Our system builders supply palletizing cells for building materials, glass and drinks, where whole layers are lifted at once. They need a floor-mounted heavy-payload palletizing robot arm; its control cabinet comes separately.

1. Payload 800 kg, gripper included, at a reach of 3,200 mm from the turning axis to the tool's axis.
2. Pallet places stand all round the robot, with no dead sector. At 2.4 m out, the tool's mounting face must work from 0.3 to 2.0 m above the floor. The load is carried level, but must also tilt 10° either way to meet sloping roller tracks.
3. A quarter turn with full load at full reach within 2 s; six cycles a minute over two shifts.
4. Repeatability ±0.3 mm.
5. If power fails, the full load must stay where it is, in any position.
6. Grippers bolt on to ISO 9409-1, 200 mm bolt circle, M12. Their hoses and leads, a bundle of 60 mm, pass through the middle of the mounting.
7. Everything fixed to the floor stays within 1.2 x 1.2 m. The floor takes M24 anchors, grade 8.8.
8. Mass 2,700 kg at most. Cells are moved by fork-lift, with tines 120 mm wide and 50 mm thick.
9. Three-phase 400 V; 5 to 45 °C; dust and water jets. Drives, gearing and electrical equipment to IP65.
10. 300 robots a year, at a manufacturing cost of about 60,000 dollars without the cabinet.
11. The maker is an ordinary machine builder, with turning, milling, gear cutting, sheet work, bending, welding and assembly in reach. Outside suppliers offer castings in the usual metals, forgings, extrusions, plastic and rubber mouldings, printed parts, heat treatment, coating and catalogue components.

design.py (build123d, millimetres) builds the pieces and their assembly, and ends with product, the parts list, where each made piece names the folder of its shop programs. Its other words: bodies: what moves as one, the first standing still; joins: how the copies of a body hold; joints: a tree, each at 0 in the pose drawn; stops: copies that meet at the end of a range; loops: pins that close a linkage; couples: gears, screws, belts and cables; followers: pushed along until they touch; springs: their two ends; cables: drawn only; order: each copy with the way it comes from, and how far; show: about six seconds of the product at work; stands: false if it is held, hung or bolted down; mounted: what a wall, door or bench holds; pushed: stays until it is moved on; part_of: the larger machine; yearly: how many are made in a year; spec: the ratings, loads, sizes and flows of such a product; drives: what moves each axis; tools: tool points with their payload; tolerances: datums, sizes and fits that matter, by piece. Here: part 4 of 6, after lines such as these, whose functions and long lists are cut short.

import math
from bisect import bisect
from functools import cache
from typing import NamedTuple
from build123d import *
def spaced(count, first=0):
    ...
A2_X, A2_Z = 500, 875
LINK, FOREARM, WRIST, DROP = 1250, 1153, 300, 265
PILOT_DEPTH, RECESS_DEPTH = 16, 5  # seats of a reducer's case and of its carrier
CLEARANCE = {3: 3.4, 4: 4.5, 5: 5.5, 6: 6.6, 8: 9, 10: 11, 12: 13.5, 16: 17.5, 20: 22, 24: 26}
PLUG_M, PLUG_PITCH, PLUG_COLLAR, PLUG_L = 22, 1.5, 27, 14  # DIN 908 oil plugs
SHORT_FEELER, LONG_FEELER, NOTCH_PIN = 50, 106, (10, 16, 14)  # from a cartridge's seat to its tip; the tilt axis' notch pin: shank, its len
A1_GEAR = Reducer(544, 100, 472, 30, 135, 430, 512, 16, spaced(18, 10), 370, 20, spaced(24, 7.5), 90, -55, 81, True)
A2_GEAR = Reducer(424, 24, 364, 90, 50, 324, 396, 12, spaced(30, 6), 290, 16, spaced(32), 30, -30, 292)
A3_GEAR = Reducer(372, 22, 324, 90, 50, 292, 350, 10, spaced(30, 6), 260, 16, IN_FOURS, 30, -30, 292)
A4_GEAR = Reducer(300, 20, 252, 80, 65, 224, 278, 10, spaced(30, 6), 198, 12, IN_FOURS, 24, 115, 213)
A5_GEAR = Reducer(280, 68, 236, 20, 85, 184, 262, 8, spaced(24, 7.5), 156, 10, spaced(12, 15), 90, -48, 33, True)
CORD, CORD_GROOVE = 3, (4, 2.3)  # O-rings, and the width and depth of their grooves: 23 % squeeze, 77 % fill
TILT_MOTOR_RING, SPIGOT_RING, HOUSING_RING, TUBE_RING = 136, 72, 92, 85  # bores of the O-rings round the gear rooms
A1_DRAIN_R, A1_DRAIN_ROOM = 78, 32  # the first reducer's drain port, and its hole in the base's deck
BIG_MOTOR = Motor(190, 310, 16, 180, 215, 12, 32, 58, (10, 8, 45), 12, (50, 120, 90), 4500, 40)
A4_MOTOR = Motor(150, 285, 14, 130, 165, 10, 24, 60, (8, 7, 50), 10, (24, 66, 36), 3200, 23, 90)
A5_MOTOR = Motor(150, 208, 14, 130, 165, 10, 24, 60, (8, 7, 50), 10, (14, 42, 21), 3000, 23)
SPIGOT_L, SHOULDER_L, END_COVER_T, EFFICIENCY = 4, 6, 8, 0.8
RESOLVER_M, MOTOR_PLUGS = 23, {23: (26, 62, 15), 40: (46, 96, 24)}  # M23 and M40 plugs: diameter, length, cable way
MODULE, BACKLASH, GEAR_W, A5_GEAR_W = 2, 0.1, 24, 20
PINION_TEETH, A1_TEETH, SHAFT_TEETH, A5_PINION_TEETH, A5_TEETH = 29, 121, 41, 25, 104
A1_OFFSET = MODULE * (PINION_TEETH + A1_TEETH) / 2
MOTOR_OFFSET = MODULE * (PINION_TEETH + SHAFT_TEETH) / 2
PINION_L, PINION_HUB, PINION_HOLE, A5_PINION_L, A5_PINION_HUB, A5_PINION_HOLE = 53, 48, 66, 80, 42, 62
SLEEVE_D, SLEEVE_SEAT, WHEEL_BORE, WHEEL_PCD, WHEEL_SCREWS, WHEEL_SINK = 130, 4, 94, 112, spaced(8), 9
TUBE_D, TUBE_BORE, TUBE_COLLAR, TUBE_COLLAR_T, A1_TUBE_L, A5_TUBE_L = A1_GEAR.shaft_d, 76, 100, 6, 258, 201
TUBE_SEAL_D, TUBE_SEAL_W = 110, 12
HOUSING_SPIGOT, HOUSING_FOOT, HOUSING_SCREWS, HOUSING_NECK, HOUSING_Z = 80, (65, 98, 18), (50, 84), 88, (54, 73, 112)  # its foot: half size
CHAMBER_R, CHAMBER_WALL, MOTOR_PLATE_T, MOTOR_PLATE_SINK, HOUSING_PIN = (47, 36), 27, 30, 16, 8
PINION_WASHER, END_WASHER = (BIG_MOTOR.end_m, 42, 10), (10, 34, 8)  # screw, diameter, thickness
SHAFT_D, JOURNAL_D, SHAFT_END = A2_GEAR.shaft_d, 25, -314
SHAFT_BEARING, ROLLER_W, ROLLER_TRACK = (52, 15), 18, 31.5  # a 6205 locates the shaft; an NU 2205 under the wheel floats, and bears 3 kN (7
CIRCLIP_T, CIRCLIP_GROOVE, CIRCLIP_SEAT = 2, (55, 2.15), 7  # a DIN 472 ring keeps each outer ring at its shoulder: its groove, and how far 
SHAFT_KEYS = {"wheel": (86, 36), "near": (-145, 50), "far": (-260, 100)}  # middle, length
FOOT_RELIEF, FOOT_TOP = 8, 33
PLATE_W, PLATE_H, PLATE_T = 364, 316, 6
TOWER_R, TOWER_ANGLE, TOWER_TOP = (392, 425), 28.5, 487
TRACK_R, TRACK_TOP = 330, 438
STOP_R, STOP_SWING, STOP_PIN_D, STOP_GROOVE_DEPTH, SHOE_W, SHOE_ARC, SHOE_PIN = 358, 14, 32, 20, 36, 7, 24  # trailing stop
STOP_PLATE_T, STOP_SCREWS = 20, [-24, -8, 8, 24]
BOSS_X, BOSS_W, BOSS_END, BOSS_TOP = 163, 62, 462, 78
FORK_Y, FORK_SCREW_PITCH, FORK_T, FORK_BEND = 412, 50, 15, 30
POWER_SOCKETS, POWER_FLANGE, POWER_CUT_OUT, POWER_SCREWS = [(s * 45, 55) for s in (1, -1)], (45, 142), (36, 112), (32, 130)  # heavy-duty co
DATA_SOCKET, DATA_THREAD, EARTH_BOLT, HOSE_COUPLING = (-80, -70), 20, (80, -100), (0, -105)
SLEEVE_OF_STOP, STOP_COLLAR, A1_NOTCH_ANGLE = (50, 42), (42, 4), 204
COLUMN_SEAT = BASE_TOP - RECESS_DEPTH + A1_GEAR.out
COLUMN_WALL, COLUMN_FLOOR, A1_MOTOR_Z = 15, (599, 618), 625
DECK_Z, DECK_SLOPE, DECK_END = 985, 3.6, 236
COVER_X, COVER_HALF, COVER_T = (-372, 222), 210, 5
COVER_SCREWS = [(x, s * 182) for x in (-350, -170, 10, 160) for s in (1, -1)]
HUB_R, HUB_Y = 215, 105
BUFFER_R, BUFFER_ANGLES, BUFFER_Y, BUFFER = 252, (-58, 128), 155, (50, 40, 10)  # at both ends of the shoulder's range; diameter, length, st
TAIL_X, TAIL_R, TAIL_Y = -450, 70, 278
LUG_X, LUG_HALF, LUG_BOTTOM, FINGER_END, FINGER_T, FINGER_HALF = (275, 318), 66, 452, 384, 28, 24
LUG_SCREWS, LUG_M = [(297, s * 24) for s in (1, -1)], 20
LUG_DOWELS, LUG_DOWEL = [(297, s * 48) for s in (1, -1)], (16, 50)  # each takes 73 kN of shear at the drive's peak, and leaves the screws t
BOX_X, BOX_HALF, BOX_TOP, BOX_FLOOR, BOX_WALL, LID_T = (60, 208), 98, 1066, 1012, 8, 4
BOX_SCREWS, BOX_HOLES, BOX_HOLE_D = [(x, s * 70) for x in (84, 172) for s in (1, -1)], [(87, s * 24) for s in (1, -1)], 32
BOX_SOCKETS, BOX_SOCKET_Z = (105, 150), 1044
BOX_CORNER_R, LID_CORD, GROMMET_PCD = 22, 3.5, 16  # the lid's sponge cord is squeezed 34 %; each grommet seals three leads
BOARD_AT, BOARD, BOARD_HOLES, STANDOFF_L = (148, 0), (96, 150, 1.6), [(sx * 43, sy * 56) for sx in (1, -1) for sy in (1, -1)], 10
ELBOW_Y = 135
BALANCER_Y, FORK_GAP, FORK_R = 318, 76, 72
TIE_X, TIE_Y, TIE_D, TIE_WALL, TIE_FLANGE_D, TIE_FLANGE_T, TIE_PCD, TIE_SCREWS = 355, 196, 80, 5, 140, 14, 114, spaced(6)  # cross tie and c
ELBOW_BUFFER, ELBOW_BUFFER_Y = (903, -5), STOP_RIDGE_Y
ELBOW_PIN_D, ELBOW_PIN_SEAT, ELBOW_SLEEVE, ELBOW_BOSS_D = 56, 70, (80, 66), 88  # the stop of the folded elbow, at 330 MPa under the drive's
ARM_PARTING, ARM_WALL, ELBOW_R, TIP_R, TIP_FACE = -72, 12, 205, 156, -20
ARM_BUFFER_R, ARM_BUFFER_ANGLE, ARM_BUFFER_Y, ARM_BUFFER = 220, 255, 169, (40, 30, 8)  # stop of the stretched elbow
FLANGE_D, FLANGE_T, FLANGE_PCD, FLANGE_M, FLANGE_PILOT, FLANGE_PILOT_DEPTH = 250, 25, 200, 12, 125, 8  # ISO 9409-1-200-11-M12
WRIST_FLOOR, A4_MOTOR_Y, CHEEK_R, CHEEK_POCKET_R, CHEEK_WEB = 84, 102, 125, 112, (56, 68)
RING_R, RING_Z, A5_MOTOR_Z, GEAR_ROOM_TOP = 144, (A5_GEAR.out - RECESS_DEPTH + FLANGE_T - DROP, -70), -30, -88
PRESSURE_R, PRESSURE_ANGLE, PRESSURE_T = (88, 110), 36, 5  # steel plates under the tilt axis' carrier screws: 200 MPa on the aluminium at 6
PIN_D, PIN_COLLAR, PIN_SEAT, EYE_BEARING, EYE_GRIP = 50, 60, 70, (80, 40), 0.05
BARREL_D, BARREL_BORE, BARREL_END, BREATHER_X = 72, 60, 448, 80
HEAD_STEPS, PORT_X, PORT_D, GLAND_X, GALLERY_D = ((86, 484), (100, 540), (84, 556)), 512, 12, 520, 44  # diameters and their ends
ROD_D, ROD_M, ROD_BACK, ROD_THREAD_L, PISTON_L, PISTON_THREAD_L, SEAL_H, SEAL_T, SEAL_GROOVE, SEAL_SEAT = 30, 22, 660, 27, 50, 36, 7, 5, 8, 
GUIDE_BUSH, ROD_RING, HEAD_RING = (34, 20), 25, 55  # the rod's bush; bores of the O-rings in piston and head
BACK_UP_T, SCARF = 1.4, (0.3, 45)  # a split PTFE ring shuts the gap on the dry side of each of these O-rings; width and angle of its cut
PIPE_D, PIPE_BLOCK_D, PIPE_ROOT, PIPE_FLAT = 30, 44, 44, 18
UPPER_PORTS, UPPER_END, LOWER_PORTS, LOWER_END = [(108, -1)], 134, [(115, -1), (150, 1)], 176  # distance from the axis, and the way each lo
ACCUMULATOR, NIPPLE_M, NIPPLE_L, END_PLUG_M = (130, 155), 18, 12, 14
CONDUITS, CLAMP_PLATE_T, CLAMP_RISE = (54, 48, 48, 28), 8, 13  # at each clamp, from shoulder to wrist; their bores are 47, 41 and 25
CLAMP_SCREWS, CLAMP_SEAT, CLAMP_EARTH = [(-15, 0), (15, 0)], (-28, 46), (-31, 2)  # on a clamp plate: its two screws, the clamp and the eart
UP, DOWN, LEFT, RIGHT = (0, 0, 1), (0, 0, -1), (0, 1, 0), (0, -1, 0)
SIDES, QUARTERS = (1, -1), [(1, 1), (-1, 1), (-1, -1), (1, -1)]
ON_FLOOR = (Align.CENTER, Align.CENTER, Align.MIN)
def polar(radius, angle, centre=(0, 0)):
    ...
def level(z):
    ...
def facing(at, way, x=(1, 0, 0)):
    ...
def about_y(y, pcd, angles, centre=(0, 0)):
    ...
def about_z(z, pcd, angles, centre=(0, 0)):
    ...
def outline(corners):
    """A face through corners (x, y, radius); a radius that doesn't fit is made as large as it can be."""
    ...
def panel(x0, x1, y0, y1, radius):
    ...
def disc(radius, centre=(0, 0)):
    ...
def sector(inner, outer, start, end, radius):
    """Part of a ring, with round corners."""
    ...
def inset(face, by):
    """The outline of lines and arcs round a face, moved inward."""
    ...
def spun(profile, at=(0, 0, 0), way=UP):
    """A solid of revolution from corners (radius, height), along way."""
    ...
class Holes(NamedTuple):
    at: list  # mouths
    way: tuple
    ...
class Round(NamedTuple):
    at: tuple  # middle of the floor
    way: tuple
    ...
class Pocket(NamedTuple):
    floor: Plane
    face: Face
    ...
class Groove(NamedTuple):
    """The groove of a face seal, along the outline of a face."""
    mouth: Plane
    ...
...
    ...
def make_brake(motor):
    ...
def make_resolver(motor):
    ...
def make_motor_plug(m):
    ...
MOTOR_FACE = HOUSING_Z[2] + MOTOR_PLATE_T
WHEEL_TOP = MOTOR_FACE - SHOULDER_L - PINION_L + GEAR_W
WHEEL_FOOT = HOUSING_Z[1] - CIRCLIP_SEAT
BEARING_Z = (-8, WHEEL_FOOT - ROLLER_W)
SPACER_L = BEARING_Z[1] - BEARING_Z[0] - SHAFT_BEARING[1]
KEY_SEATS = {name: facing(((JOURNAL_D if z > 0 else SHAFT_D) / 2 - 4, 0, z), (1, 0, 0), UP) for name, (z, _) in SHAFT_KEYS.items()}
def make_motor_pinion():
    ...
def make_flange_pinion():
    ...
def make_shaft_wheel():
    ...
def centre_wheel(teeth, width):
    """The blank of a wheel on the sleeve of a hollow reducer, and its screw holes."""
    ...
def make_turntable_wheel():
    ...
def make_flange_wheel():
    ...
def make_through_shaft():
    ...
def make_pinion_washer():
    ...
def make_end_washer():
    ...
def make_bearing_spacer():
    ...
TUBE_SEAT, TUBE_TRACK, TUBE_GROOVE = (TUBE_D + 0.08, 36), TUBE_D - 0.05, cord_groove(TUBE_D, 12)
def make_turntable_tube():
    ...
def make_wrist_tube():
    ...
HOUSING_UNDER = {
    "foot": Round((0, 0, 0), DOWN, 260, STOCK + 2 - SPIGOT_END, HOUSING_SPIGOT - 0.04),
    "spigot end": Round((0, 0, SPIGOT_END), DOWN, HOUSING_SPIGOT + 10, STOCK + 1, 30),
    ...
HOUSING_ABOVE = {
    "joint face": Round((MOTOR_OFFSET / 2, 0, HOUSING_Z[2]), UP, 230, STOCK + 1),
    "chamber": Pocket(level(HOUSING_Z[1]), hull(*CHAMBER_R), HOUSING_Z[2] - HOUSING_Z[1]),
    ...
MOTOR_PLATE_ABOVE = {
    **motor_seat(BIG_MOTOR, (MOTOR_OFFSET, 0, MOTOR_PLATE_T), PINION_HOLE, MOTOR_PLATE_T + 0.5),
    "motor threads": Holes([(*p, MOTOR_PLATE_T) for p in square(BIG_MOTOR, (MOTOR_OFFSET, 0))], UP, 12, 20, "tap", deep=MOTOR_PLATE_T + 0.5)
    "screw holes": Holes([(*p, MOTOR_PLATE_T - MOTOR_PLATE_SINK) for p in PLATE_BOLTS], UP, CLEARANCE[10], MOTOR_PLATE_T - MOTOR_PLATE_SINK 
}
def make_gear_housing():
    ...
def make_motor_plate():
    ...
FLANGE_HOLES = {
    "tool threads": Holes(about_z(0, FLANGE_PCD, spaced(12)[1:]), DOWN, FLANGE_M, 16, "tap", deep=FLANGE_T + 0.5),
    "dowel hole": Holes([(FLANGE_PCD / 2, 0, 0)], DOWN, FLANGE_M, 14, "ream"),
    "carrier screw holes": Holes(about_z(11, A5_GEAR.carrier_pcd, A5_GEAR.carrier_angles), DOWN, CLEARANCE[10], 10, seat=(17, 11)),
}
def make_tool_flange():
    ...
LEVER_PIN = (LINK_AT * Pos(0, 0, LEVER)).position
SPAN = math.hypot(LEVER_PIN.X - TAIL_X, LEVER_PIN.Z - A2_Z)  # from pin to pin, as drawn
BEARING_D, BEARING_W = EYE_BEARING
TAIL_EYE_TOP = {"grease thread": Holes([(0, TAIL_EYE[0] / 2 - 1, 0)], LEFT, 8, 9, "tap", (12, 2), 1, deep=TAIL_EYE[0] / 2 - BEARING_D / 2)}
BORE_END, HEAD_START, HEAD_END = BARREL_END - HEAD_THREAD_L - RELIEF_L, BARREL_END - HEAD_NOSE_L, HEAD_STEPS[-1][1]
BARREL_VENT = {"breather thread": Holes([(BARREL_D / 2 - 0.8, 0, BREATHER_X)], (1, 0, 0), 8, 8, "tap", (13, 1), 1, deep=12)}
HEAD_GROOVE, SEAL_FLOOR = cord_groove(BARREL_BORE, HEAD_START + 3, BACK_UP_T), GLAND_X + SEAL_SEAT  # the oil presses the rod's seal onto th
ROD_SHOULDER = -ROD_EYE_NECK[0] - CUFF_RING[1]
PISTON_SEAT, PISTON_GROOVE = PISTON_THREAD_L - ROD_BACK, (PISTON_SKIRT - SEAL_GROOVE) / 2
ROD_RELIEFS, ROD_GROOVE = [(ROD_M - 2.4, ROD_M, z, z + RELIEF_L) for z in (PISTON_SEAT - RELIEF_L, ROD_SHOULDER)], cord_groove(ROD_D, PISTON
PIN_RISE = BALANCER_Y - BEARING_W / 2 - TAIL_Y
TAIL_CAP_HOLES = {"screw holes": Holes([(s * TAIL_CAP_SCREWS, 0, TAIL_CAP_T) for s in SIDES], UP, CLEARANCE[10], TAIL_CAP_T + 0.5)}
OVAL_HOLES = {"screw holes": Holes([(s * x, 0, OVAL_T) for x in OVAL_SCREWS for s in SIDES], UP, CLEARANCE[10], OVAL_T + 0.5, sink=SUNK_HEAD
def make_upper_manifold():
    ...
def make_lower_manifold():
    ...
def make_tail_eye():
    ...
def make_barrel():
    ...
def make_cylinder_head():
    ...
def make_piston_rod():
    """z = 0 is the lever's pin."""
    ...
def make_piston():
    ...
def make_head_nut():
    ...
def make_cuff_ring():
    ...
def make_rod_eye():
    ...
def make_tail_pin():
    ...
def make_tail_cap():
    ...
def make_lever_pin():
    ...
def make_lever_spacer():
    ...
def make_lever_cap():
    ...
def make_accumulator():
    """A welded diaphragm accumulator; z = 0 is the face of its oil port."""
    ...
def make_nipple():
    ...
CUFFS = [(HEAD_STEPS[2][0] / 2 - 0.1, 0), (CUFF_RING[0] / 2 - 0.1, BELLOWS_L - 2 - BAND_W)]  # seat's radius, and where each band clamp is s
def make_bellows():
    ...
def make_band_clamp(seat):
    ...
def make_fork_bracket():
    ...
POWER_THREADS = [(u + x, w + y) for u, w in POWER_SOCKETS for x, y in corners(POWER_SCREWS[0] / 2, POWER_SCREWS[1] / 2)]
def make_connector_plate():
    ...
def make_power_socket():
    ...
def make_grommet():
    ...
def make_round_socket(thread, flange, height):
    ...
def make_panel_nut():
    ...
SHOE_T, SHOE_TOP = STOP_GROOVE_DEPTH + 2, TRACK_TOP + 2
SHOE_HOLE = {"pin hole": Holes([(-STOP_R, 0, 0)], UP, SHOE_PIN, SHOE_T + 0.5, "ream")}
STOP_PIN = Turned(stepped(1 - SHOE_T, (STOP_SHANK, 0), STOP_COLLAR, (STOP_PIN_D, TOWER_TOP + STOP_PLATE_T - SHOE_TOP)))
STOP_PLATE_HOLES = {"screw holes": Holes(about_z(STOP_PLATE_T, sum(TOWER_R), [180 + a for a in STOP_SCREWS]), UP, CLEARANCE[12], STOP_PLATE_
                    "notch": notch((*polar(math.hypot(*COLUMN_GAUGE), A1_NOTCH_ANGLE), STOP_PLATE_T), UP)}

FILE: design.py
LUG_TOP = COLUMN_SEAT - LUG_BOTTOM
LUG_HOLES = {"screw holes": Holes([(x, y, 0) for x, y in LUG_SCREWS], DOWN, CLEARANCE[LUG_M], LUG_TOP + 0.5)}
LUG_DOWEL_HOLES = {"dowel holes": Holes([(x, y, LUG_TOP) for x, y in LUG_DOWELS], UP, LUG_DOWEL[0], LUG_DOWEL[1] / 2 + 1, "ream")}  # blind, so that the dowels are shut in
LUG_STEP = {"step over the finger": Pocket(level(FINGER_T), panel(LUG_X[1], FINGER_END + 14, -LUG_HALF - 14, LUG_HALF + 14, 11), LUG_TOP - FINGER_T)}


def make_stop_pin():
    with BuildPart() as pin:
        revolve(STOP_PIN.section(), Axis.Z)
    return pin.part


def stop_shoe_outline():
    return arc_slot(SHOE_W - 0.3, SHOE_ARC)


def make_stop_shoe():
    with BuildPart() as shoe:
        extrude(stop_shoe_outline(), SHOE_T, dir=DOWN)
        machine(SHOE_HOLE)
    return shoe.part


def stop_plate_outline():
    """Its slot ends with the shoe's groove, so that the pin bears at both ends."""
    return sector(TRACK_R - 3, TOWER_R[1], 180 - TOWER_ANGLE, 180 + TOWER_ANGLE, 10) - arc_slot(STOP_PIN_D + 0.8, STOP_SWING)


def make_stop_plate():
    with BuildPart() as plate:
        extrude(stop_plate_outline(), STOP_PLATE_T, dir=UP)
        machine(STOP_PLATE_HOLES)
    return plate.part


def stop_lug_outline():
    half = [(LUG_X[0], LUG_HALF, 4), (LUG_X[1], LUG_HALF, 4), (LUG_X[1], FINGER_HALF, 11), (FINGER_END, FINGER_HALF, 4)]
    return outline(half + [(x, -y, r) for x, y, r in half[::-1]])


def make_stop_lug():
    with BuildPart() as lug:
        extrude(stop_lug_outline(), LUG_TOP)
        machine(LUG_STEP, LUG_HOLES, LUG_DOWEL_HOLES)
    return lug.part


# ================================================================ on the column
COVER_TOP = DECK.offset(COVER_T)


def on_cover(x, y):
    """The point of the cover's top, in the cover's frame, that lies under a point of the box."""
    slope = math.radians(DECK_SLOPE)
    return (x + COVER_T * math.sin(slope)) / math.cos(slope), y, COVER_T


COVER_THREADS = {"box threads": Holes([on_cover(*p) for p in BOX_SCREWS], (math.sin(math.radians(DECK_SLOPE)), 0, math.cos(math.radians(DECK_SLOPE))), 5, COVER_T + 2, "tap", lift=1)}
BOX_CORNERS = [(x, s * (BOX_HALF - 6)) for x in (BOX_X[0] + 6, BOX_X[1] - 6) for s in SIDES]
BOARD_POSTS = [(BOARD_AT[0] + x, BOARD_AT[1] + y) for x, y in BOARD_HOLES]
BOX_ROOM = panel(BOX_X[0] + BOX_WALL, BOX_X[1] - BOX_WALL, BOX_WALL - BOX_HALF, BOX_HALF - BOX_WALL, BOX_CORNER_R)
GROMMET_WAYS = [polar(GROMMET_PCD / 2, a) for a in spaced(3, 180)]
BOX_ABOVE = {
    "room": Pocket(level(BOX_FLOOR), BOX_ROOM, BOX_TOP - BOX_FLOOR),
    "seal groove": Groove(level(BOX_TOP), Face(inset(BOX_ROOM, -BOX_WALL / 2))),
    **{f"cable hole {k + 1}": Round((*p, DECK_Z + 5), UP, BOX_HOLE_D, BOX_FLOOR - DECK_Z - 5) for k, p in enumerate(BOX_HOLES)},
    "screw holes": Holes([(*p, BOX_FLOOR) for p in BOX_SCREWS], UP, CLEARANCE[5], 18),
    "standoff threads": Holes([(*p, BOX_FLOOR) for p in BOARD_POSTS], UP, 3, 7, "tap", deep=8),
    "lid threads": Holes([(*p, BOX_TOP) for p in BOX_CORNERS], UP, 4, 11, "tap"),
}
BOX_SIDE = {"socket threads": Holes([(x, -BOX_HALF, BOX_SOCKET_Z) for x in BOX_SOCKETS], RIGHT, 16, BOX_WALL + 4, "tap", pitch=1.5)}


def cover_outline():
    half = [(COVER_X[0], COVER_HALF, 12), (COVER_X[1] - 45, COVER_HALF, 30), (COVER_X[1], COVER_HALF - 26, 10)]
    holes = [*(disc(BOX_HOLE_D / 2, on_cover(*p)[:2]) for p in BOX_HOLES), *(disc(CLEARANCE[6] / 2, p) for p in COVER_SCREWS)]
    return outline(half + [(x, -y, r) for x, y, r in half[::-1]]) - holes


def make_column_cover():
    with BuildPart() as cover:
        extrude(cover_outline(), COVER_T, dir=UP)
        machine(COVER_THREADS)
    return cover.part


def box_outline():
    return panel(*BOX_X, -BOX_HALF, BOX_HALF, 6)


def make_converter_box():
    with BuildPart() as box:
        extrude(level(DECK_Z) * box_outline(), BOX_TOP - DECK_Z)
        split(bisect_by=COVER_TOP)
        machine(BOX_ABOVE, BOX_SIDE)
    return box.part


def lid_outline():
    return box_outline() - [disc(CLEARANCE[4] / 2, p) for p in BOX_CORNERS]


def make_box_lid():
    with BuildPart() as lid:
        extrude(lid_outline(), LID_T, dir=UP)
    return lid.part


def make_converter_board():
    with BuildPart() as board:
        Box(*BOARD, align=ON_FLOOR)
        with Locations(*BOARD_HOLES):
            Hole(1.6)
    return board.part


def make_standoff():
    with BuildPart() as standoff:
        add([hexagon(5.5, 0, STANDOFF_L), spun([*shank(3, 6), (0, 0)])])
        add(ring(0, 1.5, STANDOFF_L - 7, STANDOFF_L), mode=Mode.SUBTRACT)
    return standoff.part


# ================================================================ between the links
TIE_SEAT, TIE_SHIM_T = 4, 3  # the shim is ground to the gap that is measured before the right link goes on, so that the tie loads no bearing
TIE_L = 2 * (TIE_Y - TIE_FLANGE_T + TIE_SEAT) - TIE_SHIM_T
TIE_FLANGE = Turned(stepped(0, (TIE_FLANGE_D, TIE_FLANGE_T)), bored(0, (TIE_D - 2 * TIE_WALL, TIE_FLANGE_T - TIE_SEAT), (TIE_D + 0.2, TIE_FLANGE_T)))
TIE_HOLES = {"screw holes": Holes(about_z(TIE_FLANGE_T, TIE_PCD, TIE_SCREWS), UP, CLEARANCE[12], TIE_FLANGE_T + 0.5)}


ELBOW_SHANK = ELBOW_PIN_D + 0.06
ELBOW_PIN = Turned(stepped(-ELBOW_PIN_SEAT, (ELBOW_SHANK, ELBOW_SLEEVE[1]), (ELBOW_PIN_D + 4, ELBOW_SLEEVE[1] + 4)))


def make_elbow_stop_pin():
    with BuildPart() as pin:
        revolve(ELBOW_PIN.section(), Axis.Z)
    return pin.part


def make_tie_tube():
    with BuildPart() as tube:
        Cylinder(TIE_D / 2, TIE_L)
        Hole(TIE_D / 2 - TIE_WALL)
    return tube.part


def make_tie_flange():
    with BuildPart() as flange:
        revolve(TIE_FLANGE.section(), Axis.Z)
        machine(TIE_HOLES)
    return flange.part


def tie_shim_outline():
    return disc(TIE_FLANGE_D / 2) - [disc(TIE_D / 2 - TIE_WALL), *(disc(CLEARANCE[12] / 2, polar(TIE_PCD / 2, a)) for a in TIE_SCREWS)]


def make_tie_shim():
    with BuildPart() as shim:
        extrude(tie_shim_outline(), TIE_SHIM_T, dir=UP)
    return shim.part


# ================================================================ conduit clamps
CLAMP_THREAD = {"clamp thread": Holes([(*CLAMP_SEAT, CLAMP_PLATE_T)], UP, 8, CLAMP_PLATE_T + 3, "tap"), "earth thread": earth_thread((*CLAMP_EARTH, CLAMP_PLATE_T), UP, depth=CLAMP_PLATE_T + 2)}


def clamp_plate_outline():
    x, y = CLAMP_SEAT
    return outline([(32, -15, 6), (32, 15, 6), (x + 24, 15, 8), (x + 14, y + 14, 10), (x - 13, y + 14, 10), (x - 13, -15, 12)]) - [disc(CLEARANCE[8] / 2, p) for p in CLAMP_SCREWS]


def make_clamp_plate():
    with BuildPart() as plate:
        extrude(clamp_plate_outline(), CLAMP_PLATE_T, dir=UP)
        machine(CLAMP_THREAD)
    return plate.part


@cache
def make_conduit_clamp(d):
    """A two-piece ring on a foot with a stud; the conduit runs along x."""
    rise = CLAMP_RISE + d / 2
    with BuildPart() as clamp:
        add([spun([*shank(8, CLAMP_PLATE_T), (11, 0), (11, CLAMP_RISE - 3), (0, CLAMP_RISE - 3)]), spun([*stepped(-14, (d + 16, 14), edge=2), (0, 14), (0, -14)], (0, 0, rise), (1, 0, 0))])
        with Locations((0, 0, rise)):
            Box(20, d + 34, 14)
            Cylinder(d / 2 + 0.2, 40, rotation=(0, 90, 0), mode=Mode.SUBTRACT)
    return clamp.part


# ================================================================ where each copy sits; of a pair, the left one comes first
FLIP = Rot(180, 0, 0)


def within(frames, *places):
    return [frame * place for frame in frames for place in places]


def spots(points, z=0):
    return [Pos(p[0], p[1], z) for p in points]


def mouths(holes, frame=Pos(), lift=0):
    return within([frame], *holes.places(lift))


def in_groove(groove, shift=0):
    return Pos(0, 0, sum(groove[2:]) / 2 + shift)


JOINTS = ["Turntable", "Shoulder", "Elbow", "Tilt", "Flange"]
GEARS = dict(zip(JOINTS, (A1_GEAR, A2_GEAR, A3_GEAR, A4_GEAR, A5_GEAR)))
MOTORS = {"Main": BIG_MOTOR, "Tilt": A4_MOTOR, "Flange": A5_MOTOR}
DRIVEN_BY = dict(zip(JOINTS, (("Main", 0), ("Main", 1), ("Main", 2), ("Tilt", 0), ("Flange", 0))))
HOUSINGS = within([LINK_AT], *HOUSING_SEATS)
TILT_WAY = about_y(0, 2, [45])[0]
CASES = {"Turntable": [facing((0, 0, COLUMN_SEAT), DOWN, (-1, 0, 0))], "Shoulder": [facing((A2_X, s * HUB_Y, A2_Z), (0, s, 0)) for s in SIDES],
         "Elbow": [ARM_AT * facing((0, s * ELBOW_Y, 0), (0, s, 0)) for s in SIDES], "Tilt": [ARM_AT * facing((FOREARM, TIP_FACE, 0), LEFT)], "Flange": [WRIST_AT * facing((*A5, RING_Z[0]), DOWN, LEFT)]}
CARRIERS = CASES | {"Shoulder": [LINK_AT * facing((0, s * HUB_Y, 0), (0, s, 0)) for s in SIDES], "Elbow": [LINK_AT * facing((LINK, s * ELBOW_Y, 0), (0, s, 0)) for s in SIDES],
                    "Tilt": [WRIST_AT * facing((0, TIP_FACE, 0), LEFT)]}
SUNS = CASES | {name: [facing(case.position, Plane(case).z_dir, Plane(housing).x_dir) for case in CASES[name]] for name, housing in zip(("Shoulder", "Elbow"), HOUSINGS)} | {"Tilt": [WRIST_AT * facing((0, TIP_FACE, 0), LEFT, TILT_WAY)]}
ROTORS = {"Main": [facing((-A1_OFFSET, 0, A1_MOTOR_Z), UP, (-1, 0, 0)), *within(HOUSINGS, Pos(MOTOR_OFFSET, 0, MOTOR_FACE))],
          "Tilt": [WRIST_AT * facing((0, A4_MOTOR_Y, 0), LEFT, TILT_WAY)], "Flange": [WRIST_AT * facing((*A5_MOTOR_AT, A5_MOTOR_Z), UP, LEFT)]}
STATORS = ROTORS | {"Main": [rotor * Rot(0, 0, turn) for rotor, turn in zip(ROTORS["Main"], (180, 180, -90))]}
SOCKETS = {joint: [(m, STATORS[size][k] * place) for m, place in motor_sockets(MOTORS[size])] for joint, (size, k) in DRIVEN_BY.items()}
PLUG_NAMES = {23: "Motor plug", 40: "Main power plug"}
PINIONS = {name: within(ROTORS[name], Pos(0, 0, -SHOULDER_L) * FLIP) for name in ("Main", "Flange")}
WHEELS = {name: CASES[name][0] * Pos(0, 0, GEARS[name].reach + SLEEVE_SEAT) * FLIP for name in ("Turntable", "Flange")}
FLANGE_AT = CASES["Flange"][0] * Pos(0, 0, A5_GEAR.out + FLANGE_T - RECESS_DEPTH) * FLIP
MOTOR_PLATES = within(HOUSINGS, Pos(0, 0, HOUSING_Z[2]))
ALONG = Vector(LEVER_PIN.X - TAIL_X, 0, LEVER_PIN.Z - A2_Z) / SPAN
CYLINDERS = [facing((TAIL_X, s * BALANCER_Y, A2_Z), ALONG, ALONG.cross(Vector(LEFT))) for s in SIDES]
RODS = within(CYLINDERS, Pos(0, 0, SPAN))
ON_PIN = facing((0, 0, 0), LEFT, UP)
MANIFOLDS = {s: within(CYLINDERS, facing((0, 0, PORT_X), (s, 0, 0), UP)) for s in SIDES}
NIPPLES = [MANIFOLDS[s][k] * facing((way * PIPE_FLAT, 0, z), (way, 0, 0), UP) for k in range(2) for s, ports in zip(SIDES, (UPPER_PORTS, LOWER_PORTS)) for z, way in ports]
TAILS = [facing((TAIL_X, s * TAIL_Y, A2_Z), (0, s, 0), UP) for s in SIDES]
OVALS = [LINK_AT * oval_plane(s).location for s in SIDES]
EYES = within(CYLINDERS + RODS, ON_PIN * Pos(0, 0, -BEARING_W / 2))
TIE_ENDS = [LINK_AT * facing((TIE_X, y, 0), (0, -s, 0)) for s, y in zip(SIDES, (TIE_Y, TIE_SHIM_T - TIE_Y))]
PRESSURE_PLATES = [WRIST_AT * seat.location for seat in PRESSURE_SEATS]
FORKS = [Pos(sx * BOSS_X, sy * FORK_Y, BOSS_TOP) * Rot(0, 0, 90 - 90 * sx) for sx, sy in QUARTERS]
PLATE_FACE = HATCH.offset(PLATE_T).location
CLAMP_PADS = [LINK_AT * LINK_CLAMPS[0].location, LINK_AT * LINK_CLAMPS[1].location, ARM_AT * ARM_CLAMP_AT.location, WRIST_AT * WRIST_CLAMP_AT.location]
CLAMPS = [pad * Pos(s * CLAMP_SEAT[0], CLAMP_SEAT[1], CLAMP_PLATE_T) * Rot(0, 0, turn) for pad, s, turn in zip(CLAMP_PADS, (-1, 1, 1, 1), (0, 0, 160, -25))]

PORTS_FOR_OIL = [*mouths(COLUMN_INSIDE["oil filler"]), *mouths(COLUMN_DECK["shoulder filler"]), *(mouths(ARM_RIGHT[f"oil plug {k}"], ARM_AT)[0] for k in (1, 2, 3)),
                 *mouths(WRIST_OUTER["oil filler"], WRIST_AT), *mouths(WRIST_OUTER["oil drain"], WRIST_AT), *mouths(WRIST_INNER["oil level"], WRIST_AT)]
A1_DRAIN = CARRIERS["Turntable"][0] * Pos(A1_DRAIN_R, 0, A1_GEAR.out)
EARTHS = [PLATE_FACE * Pos(*EARTH_BOLT), *mouths(BASE_UNDER["earth thread"]), *mouths(COLUMN_INSIDE["earth thread"]), *within(CLAMP_PADS[1:], Pos(*CLAMP_EARTH, CLAMP_PLATE_T))]
TUBES = [CASES[name][0] * Pos(0, 0, GEARS[name].out) * FLIP for name in ("Turntable", "Flange")]
ELBOW_STOP = LINK_AT * facing((ELBOW_BUFFER[0], ELBOW_BUFFER_Y, ELBOW_BUFFER[1]), RIGHT)
BOARD_Z = BOX_FLOOR + STANDOFF_L

AT = {
    "Base": [Pos()], "Column": [Pos()], "Left link": [LINK_AT], "Right link": [LINK_AT], "Forearm": [ARM_AT], "Counterweight": [ARM_AT], "Wrist housing": [WRIST_AT], "Tool flange": [FLANGE_AT],
    # base
    "Floor washer": mouths(BASE_ABOVE["floor bolt holes"]), "Floor bolt": mouths(BASE_ABOVE["floor bolt holes"], lift=4),
    "Fork bracket": FORKS, "Bracket screw": mouths(BASE_ABOVE["bracket threads"], lift=FORK_T),
    "Connector plate": [HATCH.location], "Connector plate screw": within([PLATE_FACE], *spots(PLATE_SCREWS)), "Power socket": within([PLATE_FACE], *spots(POWER_SOCKETS)), "Power socket screw": within([PLATE_FACE], *spots(POWER_THREADS, 4)),
    "Data socket": [PLATE_FACE * Pos(*DATA_SOCKET)], "Data socket nut": [HATCH.location * Pos(*DATA_SOCKET) * FLIP], "Earth washer": EARTHS, "Earth screw": within(EARTHS, Pos(0, 0, 1.6)),
    "Hose nipple": [A1_DRAIN], "Hose coupling": [PLATE_FACE * Pos(*HOSE_COUPLING)],
    "Stop shoe": [Pos(0, 0, SHOE_TOP)], "Stop pin": [Pos(-STOP_R, 0, SHOE_TOP)], "Stop sleeve": [Pos(-STOP_R, 0, SHOE_TOP + STOP_COLLAR[1])], "Stop plate": [Pos(0, 0, TOWER_TOP)], "Stop plate screw": mouths(BASE_ABOVE["stop plate threads"], lift=STOP_PLATE_T),
    # column
    "Stop lug": [Pos(0, 0, LUG_BOTTOM)], "Stop lug screw": mouths(COLUMN_UNDER["stop lug threads"], lift=LUG_TOP), "Drain coupling": mouths(COLUMN_UNDER["shoulder drain"]),
    "Stop lug dowel": mouths(COLUMN_UNDER["stop lug dowels"], lift=-LUG_DOWEL[1] / 2), "Buffer": [place for end in BUFFER_SEATS for place in mouths(COLUMN_REST[f"{end} buffer threads"])],
    "Column cover": [DECK.location], "Cover screw": mouths(COLUMN_DECK["cover threads"], lift=COVER_T), "Converter box": [Pos()], "Grommet": spots(BOX_HOLES, BOX_FLOOR),
    "Box sealing ring": spots(BOX_SCREWS, BOX_FLOOR), "Box screw": spots(BOX_SCREWS[:2], BOX_FLOOR + 1), "Short box screw": spots(BOX_SCREWS[2:], BOX_FLOOR + 1),
    "Box socket": mouths(BOX_SIDE["socket threads"]), "Lid seal": [BOX_ABOVE["seal groove"].middle()],
    "Standoff": spots(BOARD_POSTS, BOX_FLOOR), "Converter board": [Pos(*BOARD_AT, BOARD_Z)], "Board screw": spots(BOARD_POSTS, BOARD_Z + BOARD[2]), "Box lid": [Pos(0, 0, BOX_TOP)], "Lid screw": spots(BOX_CORNERS, BOX_TOP + LID_T),
    # spur stages
    "Motor pinion": PINIONS["Main"], "Pinion washer": within(PINIONS["Main"], Pos(0, 0, PINION_L)), "Pinion screw, thread lock": within(PINIONS["Main"], Pos(0, 0, PINION_L + PINION_WASHER[2])),
    "Flange pinion": PINIONS["Flange"], "Flange pinion screw, thread lock": within(PINIONS["Flange"], Pos(0, 0, A5_PINION_L + END_WASHER[2])),
    "End washer": [*within(HOUSINGS, Pos(0, 0, WHEEL_TOP)), *within(PINIONS["Flange"], Pos(0, 0, A5_PINION_L))], "Shaft screw, thread lock": within(HOUSINGS, Pos(0, 0, WHEEL_TOP + END_WASHER[2])),
    "Turntable wheel": [WHEELS["Turntable"]], "Turntable wheel screw, thread lock": mouths(centre_wheel(A1_TEETH, GEAR_W)[1]["screw holes"], WHEELS["Turntable"]),
    "Flange wheel": [WHEELS["Flange"]], "Flange wheel screw, thread lock": mouths(centre_wheel(A5_TEETH, A5_GEAR_W)[1]["screw holes"], WHEELS["Flange"]),
    "Turntable tube": TUBES[:1], "Wrist tube": TUBES[1:], "Tube O-ring": within(TUBES, in_groove(TUBE_GROOVE)),
    "Turntable motor O-ring": [COLUMN_INSIDE["O-ring groove"].middle()], "Wrist motor O-ring": [WRIST_AT * WRIST_OUTER["O-ring groove"].middle()], "Flange motor O-ring": [WRIST_AT * WRIST_ABOVE["O-ring groove"].middle()],
    "Housing O-ring": within(HOUSINGS, HOUSING_UNDER["O-ring groove"].middle()), "Chamber O-ring": within(HOUSINGS, HOUSING_ABOVE["O-ring groove"].middle()),
    "Plate O-ring": within(MOTOR_PLATES, MOTOR_PLATE_ABOVE["O-ring groove"].middle()),
    "Tube seal": [Pos(*COLUMN_INSIDE["seal seat"].at), WRIST_AT * Pos(*WRIST_ABOVE["seal seat"].at)],
    "Gear housing": HOUSINGS, "Gear housing screw": within(HOUSINGS, *HOUSING_ABOVE["screw seats"].places()), "Housing dowel": within(HOUSINGS, *HOUSING_ABOVE["dowel holes"].places(-13)),
    "Motor plate": MOTOR_PLATES, "Motor plate screw": within(MOTOR_PLATES, *MOTOR_PLATE_ABOVE["screw holes"].places()),
    "Through shaft": HOUSINGS, "Shaft wheel": within(HOUSINGS, Pos(0, 0, WHEEL_FOOT)), "Bearing spacer": within(HOUSINGS, Pos(0, 0, BEARING_Z[1] - SPACER_L)),
    **{f"{name} bearing {ring} ring": within(HOUSINGS, Pos(0, 0, z)) for name, z in zip(("Shaft", "Roller"), BEARING_Z) for ring in ("inner", "outer")},
    "Shaft bearing circlip": within(HOUSINGS, Pos(0, 0, BEARING_Z[0] - CIRCLIP_GROOVE[1])), "Roller bearing circlip": within(HOUSINGS, Pos(0, 0, WHEEL_FOOT + CIRCLIP_GROOVE[1] - CIRCLIP_T)),
    **{f"{name.capitalize()} key": within(HOUSINGS, seat) for name, seat in KEY_SEATS.items()},
    # links, forearm and wrist
    "Tie tube": [LINK_AT * facing((TIE_X, TIE_SHIM_T / 2, 0), LEFT)], "Tie flange": TIE_ENDS, "Tie shim": [TIE_ENDS[1] * Pos(0, 0, -TIE_SHIM_T)], "Tie screw": within(TIE_ENDS, *TIE_HOLES["screw holes"].places()),
    "Elbow stop pin": [ELBOW_STOP], "Elbow stop sleeve": [ELBOW_STOP], "Elbow buffer": mouths(ARM_REST["buffer thread"], ARM_AT),
    "Pressure plate": PRESSURE_PLATES, "Notch pin": mouths(WRIST_INNER["notch pin hole"], WRIST_AT),
    "Counterweight washer": mouths(WEIGHT_RIGHT["screw holes"], ARM_AT), "Counterweight screw": mouths(WEIGHT_RIGHT["screw holes"], ARM_AT, 3),
    "Turntable carrier screw": mouths(BASE_UNDER["carrier screw seats"]), "Tilt carrier screw": within(PRESSURE_PLATES, *spots(PRESSURE_HOLES, PRESSURE_T)), "Flange carrier screw": mouths(FLANGE_HOLES["carrier screw holes"], FLANGE_AT),
    **{f"{joint} carrier screw": [p for s in SIDES for p in mouths(link_outer_cuts(s)[end + " screw seats"], LINK_AT)] for joint, end in (("Shoulder", "foot"), ("Elbow", "head"))},
    "Sealing ring": PORTS_FOR_OIL, "Oil plug": within(PORTS_FOR_OIL, Pos(0, 0, 1.5)), "Taper plug": [place for port in ("filler", "drain") for place in mouths(ARM_REST[f"elbow {port}"], ARM_AT, -3)],
    "Gauge cartridge": [*mouths(COLUMN_REST["gauge thread"]), *mouths(WRIST_INNER["gauge thread"], WRIST_AT)],
    "Long gauge cartridge": [*mouths(COLUMN_REST["shoulder gauge thread"]), *mouths(link_outer_cuts(1)["gauge thread"], LINK_AT), *mouths(ARM_RIGHT["gauge thread"], ARM_AT)],
    "Clamp plate": [CLAMP_PADS[0] * Pos(0, 0, CLAMP_PLATE_T) * Rot(0, 180, 0), *CLAMP_PADS[1:]], "Clamp plate screw, thread lock": within(CLAMP_PADS, *spots(CLAMP_SCREWS, CLAMP_PLATE_T)),
    "Shoulder conduit clamp": [CLAMPS[0], COLUMN_CLAMP_AT.location], "Conduit clamp": [*CLAMPS[1:3], BASE_CLAMP_AT.location], "Wrist conduit clamp": CLAMPS[3:],
    # counterbalances
    "Tail eye": within(CYLINDERS, ON_PIN), "Grease nipple": within(CYLINDERS, ON_PIN * TAIL_EYE_TOP["grease thread"].places()[0]), "Barrel": CYLINDERS, "Breather": within(CYLINDERS, *BARREL_VENT["breather thread"].places()),
    "Cylinder head": CYLINDERS, "Head nut": within(CYLINDERS, Pos(0, 0, BARREL_END)), "Rod seal": within(CYLINDERS, Pos(0, 0, SEAL_FLOOR) * FLIP), "Upper manifold": MANIFOLDS[1], "Lower manifold": MANIFOLDS[-1],
    "Head O-ring": within(CYLINDERS, in_groove(HEAD_GROOVE, -BACK_UP_T / 2)), "Guide bush": within(CYLINDERS, Pos(0, 0, HEAD_END - GUIDE_BUSH[1])), "Rod O-ring": within(RODS, in_groove(ROD_GROOVE, BACK_UP_T / 2)),
    "Head back-up ring": within(CYLINDERS, Pos(0, 0, HEAD_GROOVE[3] - BACK_UP_T)), "Rod back-up ring": within(RODS, Pos(0, 0, ROD_GROOVE[2])),
    "Fill valve": within(MANIFOLDS[1], Pos(0, 0, UPPER_END)), "Manifold plug": within(MANIFOLDS[-1], Pos(0, 0, LOWER_END)), "Nipple": NIPPLES, "Accumulator": within(NIPPLES, Pos(0, 0, NIPPLE_L)),
    "Piston rod": RODS, "Piston": within(RODS, Pos(0, 0, -ROD_BACK)), "Piston seal": within(RODS, Pos(0, 0, PISTON_GROOVE - ROD_BACK)), "Cuff ring": within(RODS, Pos(0, 0, ROD_SHOULDER)), "Rod eye": within(RODS, ON_PIN),
    "Bellows": within(CYLINDERS, Pos(0, 0, HEAD_STEPS[1][1])), "Large band": within(CYLINDERS, Pos(0, 0, HEAD_STEPS[1][1] + CUFFS[0][1])), "Small band": within(CYLINDERS, Pos(0, 0, HEAD_STEPS[1][1] + CUFFS[1][1])),
    "Eye bearing inner ring": EYES, "Eye bearing outer ring": EYES,
    "Tail pin": TAILS, "Tail cap": within(TAILS, Pos(0, 0, PIN_RISE + BEARING_W)), "Tail cap screw, thread lock": within(TAILS, *within([Pos(0, 0, PIN_RISE + BEARING_W)], *TAIL_CAP_HOLES["screw holes"].places())),
    "Lever pin": OVALS, "Lever spacer": within(OVALS, Pos(0, 0, SPACER_FLOOR - OVAL_FLOOR)), "Lever cap": OVALS, "Lever cap screw, thread lock": within(OVALS, *OVAL_HOLES["screw holes"].places()),
}
for joint, gear in GEARS.items():
    i = inside(gear)
    AT |= {f"{joint} reducer case": CASES[joint], f"{joint} reducer carrier": CARRIERS[joint], f"{joint} input gear": SUNS[joint],
           f"{joint} main bearing": within(CASES[joint], Pos(0, 0, i.front) * FLIP, Pos(0, 0, i.back - i.race)), f"{joint} output seal": within(CASES[joint], Pos(0, 0, gear.out - 16)),
           f"{joint} cycloid disc": within(CARRIERS[joint], Pos(0, 0, i.back + 0.5), Pos(0, 0, i.front - i.race - 0.5) * FLIP), f"{joint} crank": within(CARRIERS[joint], *spots(polar(i.cranks, a) for a in CRANKS)),
           f"{joint} case O-ring": within(CASES[joint], Pos(0, 0, CORD_GROOVE[1] / 2)), f"{joint} case screw": within(CASES[joint], *spots(about_z(0, gear.case_pcd, gear.case_angles), gear.flange_t))}
    if not gear.hollow:
        AT[f"{joint} carrier O-ring"] = within(CARRIERS[joint], Pos(0, 0, gear.out - CORD_GROOVE[1] / 2))
for size, motor in MOTORS.items():
    AT |= {f"{size} motor {part}": STATORS[size] for part in ("housing", "stator", "brake", "resolver")}
    AT |= {f"{size} motor rotor": ROTORS[size], f"{size} motor key": within(ROTORS[size], motor_key(motor)), f"{size} motor screw": within(STATORS[size], *spots(square(motor), motor.flange_t)),
           f"{size} motor bearing": within(STATORS[size], Pos(0, 0, 4), Pos(0, 0, motor_rooms(motor)[2] + 0.05)), f"{size} motor seal": within(STATORS[size], Pos(0, 0, -SPIGOT_L))}
AT |= {name: [place for sockets in SOCKETS.values() for thread_m, place in sockets if thread_m == m] for m, name in PLUG_NAMES.items()}

CAP_SCREWS = {
    "Bracket screw": (16, 40), "Connector plate screw": (6, 16), "Power socket screw": (4, 10), "Earth screw": (6, 8), "Stop plate screw": (12, 40), "Stop lug screw": (20, 90),
    "Cover screw": (6, 16), "Box screw": (5, 25), "Short box screw": (5, 20), "Board screw": (3, 6), "Lid screw": (4, 12), "Turntable wheel screw, thread lock": (8, 25),
    "Flange wheel screw, thread lock": (8, 20), "Gear housing screw": (12, 35), "Motor plate screw": (10, 30), "Tie screw": (12, 35), "Counterweight screw": (20, 80),
    "Clamp plate screw, thread lock": (8, 20), "Tail cap screw, thread lock": (10, 30), "Main motor screw": (12, 30), "Tilt motor screw": (10, 30), "Flange motor screw": (10, 30),
    "Turntable case screw": (16, 130), "Shoulder case screw": (12, 45), "Elbow case screw": (10, 40), "Tilt case screw": (10, 40), "Flange case screw": (8, 80),
    "Turntable carrier screw": (20, 65), "Shoulder carrier screw": (16, 60), "Elbow carrier screw": (16, 60), "Tilt carrier screw": (12, 65), "Flange carrier screw": (10, 25),
}
WASHERS = {"Floor washer": ("ISO7089 M24", 25, 44, 4), "Counterweight washer": ("ISO7089 M20", 21, 37, 3), "Earth washer": ("ISO7089 M6", 6.4, 12, 1.6)}
SUNK_SCREWS = {"Lever cap screw, thread lock": (10, 25), "Pinion screw, thread lock": (12, 30), "Shaft screw, thread lock": (10, 25), "Flange pinion screw, thread lock": (10, 50)}
O_RINGS = {"Turntable motor O-ring": SPIGOT_RING, "Wrist motor O-ring": TILT_MOTOR_RING, "Flange motor O-ring": SPIGOT_RING, "Plate O-ring": SPIGOT_RING, "Housing O-ring": HOUSING_RING, "Tube O-ring": TUBE_RING,
           "Head O-ring": HEAD_RING, "Rod O-ring": ROD_RING}
BACK_UP_RINGS = {"Head back-up ring": (*HEAD_GROOVE[:2], BACK_UP_T), "Rod back-up ring": (*ROD_GROOVE[:2], BACK_UP_T)}
FITTINGS = {"Drain coupling": ("oil drain coupling M18x1.5 with cap", NIPPLE_M, 12, 24, 10, (18, 22), (22, 34)), "Fill valve": ("test coupling M14x1.5 with non-return valve, 400 bar", END_PLUG_M, 12, 19, 8, (12, 18), (16, 36)),
            "Breather": ("breather valve M8x1", 8, 5, 11, 6, (10, 36), (15, 48)), "Grease nipple": ("short cone nipple M8x1 for grease", 8, 5.5, 9, 3, (4, 6), (6.5, 10)),
            "Hose coupling": ("oil drain coupling M18x1.5 with hose tail and cap", NIPPLE_M, 24, 24, 10, (18, 22), (22, 40))}
FEELERS = {"Gauge cartridge": SHORT_FEELER, "Long gauge cartridge": LONG_FEELER}


def copies_of(name, piece):
    return [at * piece for at in AT[name]]


if __name__ == "__main__":
    assembly = Compound(children=[
        *copies_of("Base", make_base()),  # Base
        *copies_of("Column", make_column()),  # Column
        *copies_of("Left link", make_left_link()),  # Left link
        *copies_of("Right link", make_right_link()),  # Right link
        *copies_of("Forearm", make_forearm()),  # Forearm
        *copies_of("Counterweight", make_counterweight()),  # Counterweight
        *copies_of("Wrist housing", make_wrist_housing()),  # Wrist housing
        *copies_of("Tool flange", make_tool_flange()),  # Tool flange
        *copies_of("Fork bracket", make_fork_bracket()),  # Fork bracket
        *copies_of("Connector plate", make_connector_plate()),  # Connector plate
        *copies_of("Stop shoe", make_stop_shoe()),  # Stop shoe
        *copies_of("Stop pin", make_stop_pin()),  # Stop pin
        *copies_of("Stop plate", make_stop_plate()),  # Stop plate
        *copies_of("Stop lug", make_stop_lug()),  # Stop lug
        *copies_of("Column cover", make_column_cover()),  # Column cover
        *copies_of("Converter box", make_converter_box()),  # Converter box
        *copies_of("Converter board", make_converter_board()),  # Converter board
        *copies_of("Box lid", make_box_lid()),  # Box lid
        *copies_of("Motor pinion", make_motor_pinion()),  # Motor pinion
        *copies_of("Flange pinion", make_flange_pinion()),  # Flange pinion
        *copies_of("Turntable wheel", make_turntable_wheel()),  # Turntable wheel
        *copies_of("Flange wheel", make_flange_wheel()),  # Flange wheel
        *copies_of("Turntable tube", make_turntable_tube()),  # Turntable tube
        *copies_of("Wrist tube", make_wrist_tube()),  # Wrist tube
        *copies_of("Gear housing", make_gear_housing()),  # Gear housing
        *copies_of("Motor plate", make_motor_plate()),  # Motor plate
        *copies_of("Through shaft", make_through_shaft()),  # Through shaft
        *copies_of("Shaft wheel", make_shaft_wheel()),  # Shaft wheel
        *copies_of("Bearing spacer", make_bearing_spacer()),  # Bearing spacer
        *copies_of("Tie tube", make_tie_tube()),  # Tie tube
        *copies_of("Tie flange", make_tie_flange()),  # Tie flange
        *copies_of("Clamp plate", make_clamp_plate()),  # Clamp plate
        *copies_of("Tail eye", make_tail_eye()),  # Tail eye
        *copies_of("Barrel", make_barrel()),  # Barrel
        *copies_of("Cylinder head", make_cylinder_head()),  # Cylinder head
        *copies_of("Upper manifold", make_upper_manifold()),  # Upper manifold
        *copies_of("Lower manifold", make_lower_manifold()),  # Lower manifold
        *copies_of("Piston rod", make_piston_rod()),  # Piston rod
        *copies_of("Piston", make_piston()),  # Piston
        *copies_of("Cuff ring", make_cuff_ring()),  # Cuff ring
        *copies_of("Rod eye", make_rod_eye()),  # Rod eye
        *copies_of("Tail pin", make_tail_pin()),  # Tail pin
        *copies_of("Tail cap", make_tail_cap()),  # Tail cap
        *copies_of("Lever pin", make_lever_pin()),  # Lever pin
        *copies_of("Lever spacer", make_lever_spacer()),  # Lever spacer
        *copies_of("Lever cap", make_lever_cap()),  # Lever cap
        *copies_of("Pinion washer", make_pinion_washer()),  # Pinion washer
        *copies_of("End washer", make_end_washer()),  # End washer
        *copies_of("Elbow stop pin", make_elbow_stop_pin()),  # Elbow stop pin
        *copies_of("Tie shim", make_tie_shim()),  # Tie shim
        *copies_of("Pressure plate", make_pressure_plate()),  # Pressure plate
        *copies_of("Notch pin", make_notch_pin()),  # Notch pin
        *copies_of("Power socket", make_power_socket()),  # Power socket
        *copies_of("Grommet", make_grommet()),  # Grommet
        *copies_of("Buffer", make_buffer(*BUFFER)),  # Buffer
        *copies_of("Elbow buffer", make_buffer(*ARM_BUFFER)),  # Elbow buffer
        *copies_of("Standoff", make_standoff()),  # Standoff
        *copies_of("Nipple", make_nipple()),  # Nipple
        *copies_of("Accumulator", make_accumulator()),  # Accumulator
        *copies_of("Bellows", make_bellows()),  # Bellows
        *copies_of("Motor plug", make_motor_plug(RESOLVER_M)),  # Motor plug
        *copies_of("Main power plug", make_motor_plug(BIG_MOTOR.power_m)),  # Main power plug
        *copies_of("Head nut", make_head_nut()),  # Head nut
        *copies_of("Turntable reducer case", make_reducer_case(A1_GEAR)),  # Turntable reducer case
        *copies_of("Turntable reducer carrier", make_reducer_carrier(A1_GEAR)),  # Turntable reducer carrier
        *copies_of("Turntable input gear", make_input_gear(A1_GEAR)),  # Turntable input gear

        *copies_of("Turntable main bearing", make_main_bearing(A1_GEAR)),  # Turntable main bearing
        *copies_of("Turntable cycloid disc", make_cycloid_disc(A1_GEAR)),  # Turntable cycloid disc
        *copies_of("Turntable crank", make_crank(A1_GEAR)),  # Turntable crank
        *copies_of("Turntable output seal", make_lip_seal(A1_GEAR.carrier_d, A1_GEAR.carrier_d + 14, 8)),  # Turntable output seal
        *copies_of("Turntable case O-ring", make_o_ring(A1_GEAR.pilot_d + 4)),  # Turntable case O-ring
        *copies_of("Shoulder reducer case", make_reducer_case(A2_GEAR)),  # Shoulder reducer case
        *copies_of("Shoulder reducer carrier", make_reducer_carrier(A2_GEAR)),  # Shoulder reducer carrier
        *copies_of("Shoulder input gear", make_input_gear(A2_GEAR)),  # Shoulder input gear
        *copies_of("Shoulder main bearing", make_main_bearing(A2_GEAR)),  # Shoulder main bearing
        *copies_of("Shoulder cycloid disc", make_cycloid_disc(A2_GEAR)),  # Shoulder cycloid disc
        *copies_of("Shoulder crank", make_crank(A2_GEAR)),  # Shoulder crank
        *copies_of("Shoulder output seal", make_lip_seal(A2_GEAR.carrier_d, A2_GEAR.carrier_d + 14, 8)),  # Shoulder output seal
        *copies_of("Shoulder case O-ring", make_o_ring(A2_GEAR.pilot_d + 4)),  # Shoulder case O-ring
        *copies_of("Shoulder carrier O-ring", make_o_ring(face_ring(A2_GEAR))),  # Shoulder carrier O-ring
        *copies_of("Elbow reducer case", make_reducer_case(A3_GEAR)),  # Elbow reducer case
        *copies_of("Elbow reducer carrier", make_reducer_carrier(A3_GEAR)),  # Elbow reducer carrier
        *copies_of("Elbow input gear", make_input_gear(A3_GEAR)),  # Elbow input gear
        *copies_of("Elbow main bearing", make_main_bearing(A3_GEAR)),  # Elbow main bearing
        *copies_of("Elbow cycloid disc", make_cycloid_disc(A3_GEAR)),  # Elbow cycloid disc
        *copies_of("Elbow crank", make_crank(A3_GEAR)),  # Elbow crank
        *copies_of("Elbow output seal", make_lip_seal(A3_GEAR.carrier_d, A3_GEAR.carrier_d + 14, 8)),  # Elbow output seal
        *copies_of("Elbow case O-ring", make_o_ring(A3_GEAR.pilot_d + 4)),  # Elbow case O-ring
        *copies_of("Elbow carrier O-ring", make_o_ring(face_ring(A3_GEAR))),  # Elbow carrier O-ring
        *copies_of("Tilt reducer case", make_reducer_case(A4_GEAR)),  # Tilt reducer case
        *copies_of("Tilt reducer carrier", make_reducer_carrier(A4_GEAR)),  # Tilt reducer carrier
        *copies_of("Tilt input gear", make_input_gear(A4_GEAR)),  # Tilt input gear
        *copies_of("Tilt main bearing", make_main_bearing(A4_GEAR)),  # Tilt main bearing
        *copies_of("Tilt cycloid disc", make_cycloid_disc(A4_GEAR)),  # Tilt cycloid disc
        *copies_of("Tilt crank", make_crank(A4_GEAR)),  # Tilt crank
        *copies_of("Tilt output seal", make_lip_seal(A4_GEAR.carrier_d, A4_GEAR.carrier_d + 14, 8)),  # Tilt output seal
        *copies_of("Tilt case O-ring", make_o_ring(A4_GEAR.pilot_d + 4)),  # Tilt case O-ring
        *copies_of("Tilt carrier O-ring", make_o_ring(face_ring(A4_GEAR))),  # Tilt carrier O-ring
        *copies_of("Flange reducer case", make_reducer_case(A5_GEAR)),  # Flange reducer case
        *copies_of("Flange reducer carrier", make_reducer_carrier(A5_GEAR)),  # Flange reducer carrier
        *copies_of("Flange input gear", make_input_gear(A5_GEAR)),  # Flange input gear
        *copies_of("Flange main bearing", make_main_bearing(A5_GEAR)),  # Flange main bearing
        *copies_of("Flange cycloid disc", make_cycloid_disc(A5_GEAR)),  # Flange cycloid disc
        *copies_of("Flange crank", make_crank(A5_GEAR)),  # Flange crank
        *copies_of("Flange output seal", make_lip_seal(A5_GEAR.carrier_d, A5_GEAR.carrier_d + 14, 8)),  # Flange output seal
        *copies_of("Flange case O-ring", make_o_ring(A5_GEAR.pilot_d + 4)),  # Flange case O-ring
        *copies_of("Main motor housing", make_motor_housing(BIG_MOTOR)),  # Main motor housing
        *copies_of("Main motor stator", make_stator(BIG_MOTOR)),  # Main motor stator
        *copies_of("Main motor rotor", make_rotor(BIG_MOTOR)),  # Main motor rotor
        *copies_of("Main motor bearing", make_motor_bearing(BIG_MOTOR)),  # Main motor bearing
        *copies_of("Main motor seal", make_motor_seal(BIG_MOTOR)),  # Main motor seal
        *copies_of("Main motor brake", make_brake(BIG_MOTOR)),  # Main motor brake
        *copies_of("Main motor resolver", make_resolver(BIG_MOTOR)),  # Main motor resolver
        *copies_of("Main motor key", make_key(*BIG_MOTOR.key)),  # Main motor key
        *copies_of("Tilt motor housing", make_motor_housing(A4_MOTOR)),  # Tilt motor housing
        *copies_of("Tilt motor stator", make_stator(A4_MOTOR)),  # Tilt motor stator
        *copies_of("Tilt motor rotor", make_rotor(A4_MOTOR)),  # Tilt motor rotor
        *copies_of("Tilt motor bearing", make_motor_bearing(A4_MOTOR)),  # Tilt motor bearing
        *copies_of("Tilt motor seal", make_motor_seal(A4_MOTOR)),  # Tilt motor seal
        *copies_of("Tilt motor brake", make_brake(A4_MOTOR)),  # Tilt motor brake
        *copies_of("Tilt motor resolver", make_resolver(A4_MOTOR)),  # Tilt motor resolver
        *copies_of("Tilt motor key", make_key(*A4_MOTOR.key)),  # Tilt motor key
        *copies_of("Flange motor housing", make_motor_housing(A5_MOTOR)),  # Flange motor housing
        *copies_of("Flange motor stator", make_stator(A5_MOTOR)),  # Flange motor stator
        *copies_of("Flange motor rotor", make_rotor(A5_MOTOR)),  # Flange motor rotor
        *copies_of("Flange motor bearing", make_motor_bearing(A5_MOTOR)),  # Flange motor bearing
        *copies_of("Flange motor seal", make_motor_seal(A5_MOTOR)),  # Flange motor seal
        *copies_of("Flange motor brake", make_brake(A5_MOTOR)),  # Flange motor brake
        *copies_of("Flange motor resolver", make_resolver(A5_MOTOR)),  # Flange motor resolver
        *copies_of("Flange motor key", make_key(*A5_MOTOR.key)),  # Flange motor key
        *copies_of("Wheel key", make_key(8, 7, SHAFT_KEYS["wheel"][1])),  # Wheel key
        *copies_of("Near key", make_key(8, 7, SHAFT_KEYS["near"][1])),  # Near key
        *copies_of("Far key", make_key(8, 7, SHAFT_KEYS["far"][1])),  # Far key
        *copies_of("Shaft bearing inner ring", make_race(JOURNAL_D, *SHAFT_BEARING, False)),  # Shaft bearing inner ring
        *copies_of("Shaft bearing outer ring", make_race(JOURNAL_D, *SHAFT_BEARING, True)),  # Shaft bearing outer ring
        *copies_of("Roller bearing inner ring", make_roller_ring(False)),  # Roller bearing inner ring
        *copies_of("Roller bearing outer ring", make_roller_ring(True)),  # Roller bearing outer ring
        *copies_of("Shaft bearing circlip", make_circlip()),  # Shaft bearing circlip
        *copies_of("Roller bearing circlip", make_circlip()),  # Roller bearing circlip
        *copies_of("Eye bearing inner ring", make_race(PIN_D, *EYE_BEARING, False)),  # Eye bearing inner ring
        *copies_of("Eye bearing outer ring", make_race(PIN_D, *EYE_BEARING, True)),  # Eye bearing outer ring
        *copies_of("Tube seal", make_lip_seal(TUBE_D, TUBE_SEAL_D, TUBE_SEAL_W)),  # Tube seal
        *copies_of("Rod seal", make_u_cup(ROD_D)),  # Rod seal
        *copies_of("Piston seal", make_u_cup(BARREL_BORE - 2 * SEAL_T)),  # Piston seal
        *copies_of("Sealing ring", make_washer(PLUG_M + 0.2, PLUG_COLLAR, 1.5)),  # Sealing ring
        *copies_of("Oil plug", make_screw_plug(PLUG_M, PLUG_L, PLUG_COLLAR, 4, 10)),  # Oil plug
        *copies_of("Manifold plug", make_screw_plug(END_PLUG_M, 12, 19, 3, 6)),  # Manifold plug
        *copies_of("Drain coupling", make_fitting(*FITTINGS["Drain coupling"][1:])),  # Drain coupling
        *copies_of("Fill valve", make_fitting(*FITTINGS["Fill valve"][1:])),  # Fill valve
        *copies_of("Breather", make_fitting(*FITTINGS["Breather"][1:])),  # Breather
        *copies_of("Grease nipple", make_fitting(*FITTINGS["Grease nipple"][1:])),  # Grease nipple
        *copies_of("Gauge cartridge", make_gauge_cartridge(SHORT_FEELER)),  # Gauge cartridge
        *copies_of("Long gauge cartridge", make_gauge_cartridge(LONG_FEELER)),  # Long gauge cartridge
        *copies_of("Hose coupling", make_fitting(*FITTINGS["Hose coupling"][1:])),  # Hose coupling
        *copies_of("Hose nipple", make_hose_nipple()),  # Hose nipple
        *copies_of("Taper plug", make_taper_plug()),  # Taper plug
        *copies_of("Large band", make_band_clamp(CUFFS[0][0])),  # Large band
        *copies_of("Small band", make_band_clamp(CUFFS[1][0])),  # Small band
        *copies_of("Shoulder conduit clamp", make_conduit_clamp(CONDUITS[0])),  # Shoulder conduit clamp
        *copies_of("Conduit clamp", make_conduit_clamp(CONDUITS[1])),  # Conduit clamp
        *copies_of("Wrist conduit clamp", make_conduit_clamp(CONDUITS[3])),  # Wrist conduit clamp
        *copies_of("Data socket", make_round_socket(DATA_THREAD, 26, 22)),  # Data socket
        *copies_of("Data socket nut", make_panel_nut()),  # Data socket nut
        *copies_of("Box socket", make_round_socket(16, 20, 6)),  # Box socket
        *copies_of("Stop sleeve", make_washer(STOP_PIN_D - 0.4, *SLEEVE_OF_STOP)),  # Stop sleeve
        *copies_of("Housing dowel", make_dowel(HOUSING_PIN, 24)),  # Housing dowel
        *copies_of("Stop lug dowel", make_dowel(LUG_DOWEL[0] + 0.02, LUG_DOWEL[1])),  # Stop lug dowel
        *copies_of("Floor bolt", make_hexagon_bolt(24, FOOT_TOP + 2, 36, 15)),  # Floor bolt
        *copies_of("Elbow stop sleeve", make_washer(ELBOW_PIN_D - 2, *ELBOW_SLEEVE)),  # Elbow stop sleeve
        *copies_of("Guide bush", make_washer(ROD_D + 0.02, GUIDE_BUSH[0] + 0.04, GUIDE_BUSH[1])),  # Guide bush
        *copies_of("Chamber O-ring", make_laid_cord(HOUSING_ABOVE["O-ring groove"], CORD)),  # Chamber O-ring
        *copies_of("Lid seal", make_laid_cord(BOX_ABOVE["seal groove"], LID_CORD)),  # Lid seal
        *copies_of("Box sealing ring", make_washer(5.2, 9, 1)),  # Box sealing ring
        *copies_of("Turntable motor O-ring", make_o_ring(O_RINGS["Turntable motor O-ring"])),  # Turntable motor O-ring
        *copies_of("Wrist motor O-ring", make_o_ring(O_RINGS["Wrist motor O-ring"])),  # Wrist motor O-ring
        *copies_of("Flange motor O-ring", make_o_ring(O_RINGS["Flange motor O-ring"])),  # Flange motor O-ring
        *copies_of("Plate O-ring", make_o_ring(O_RINGS["Plate O-ring"])),  # Plate O-ring
        *copies_of("Housing O-ring", make_o_ring(O_RINGS["Housing O-ring"])),  # Housing O-ring
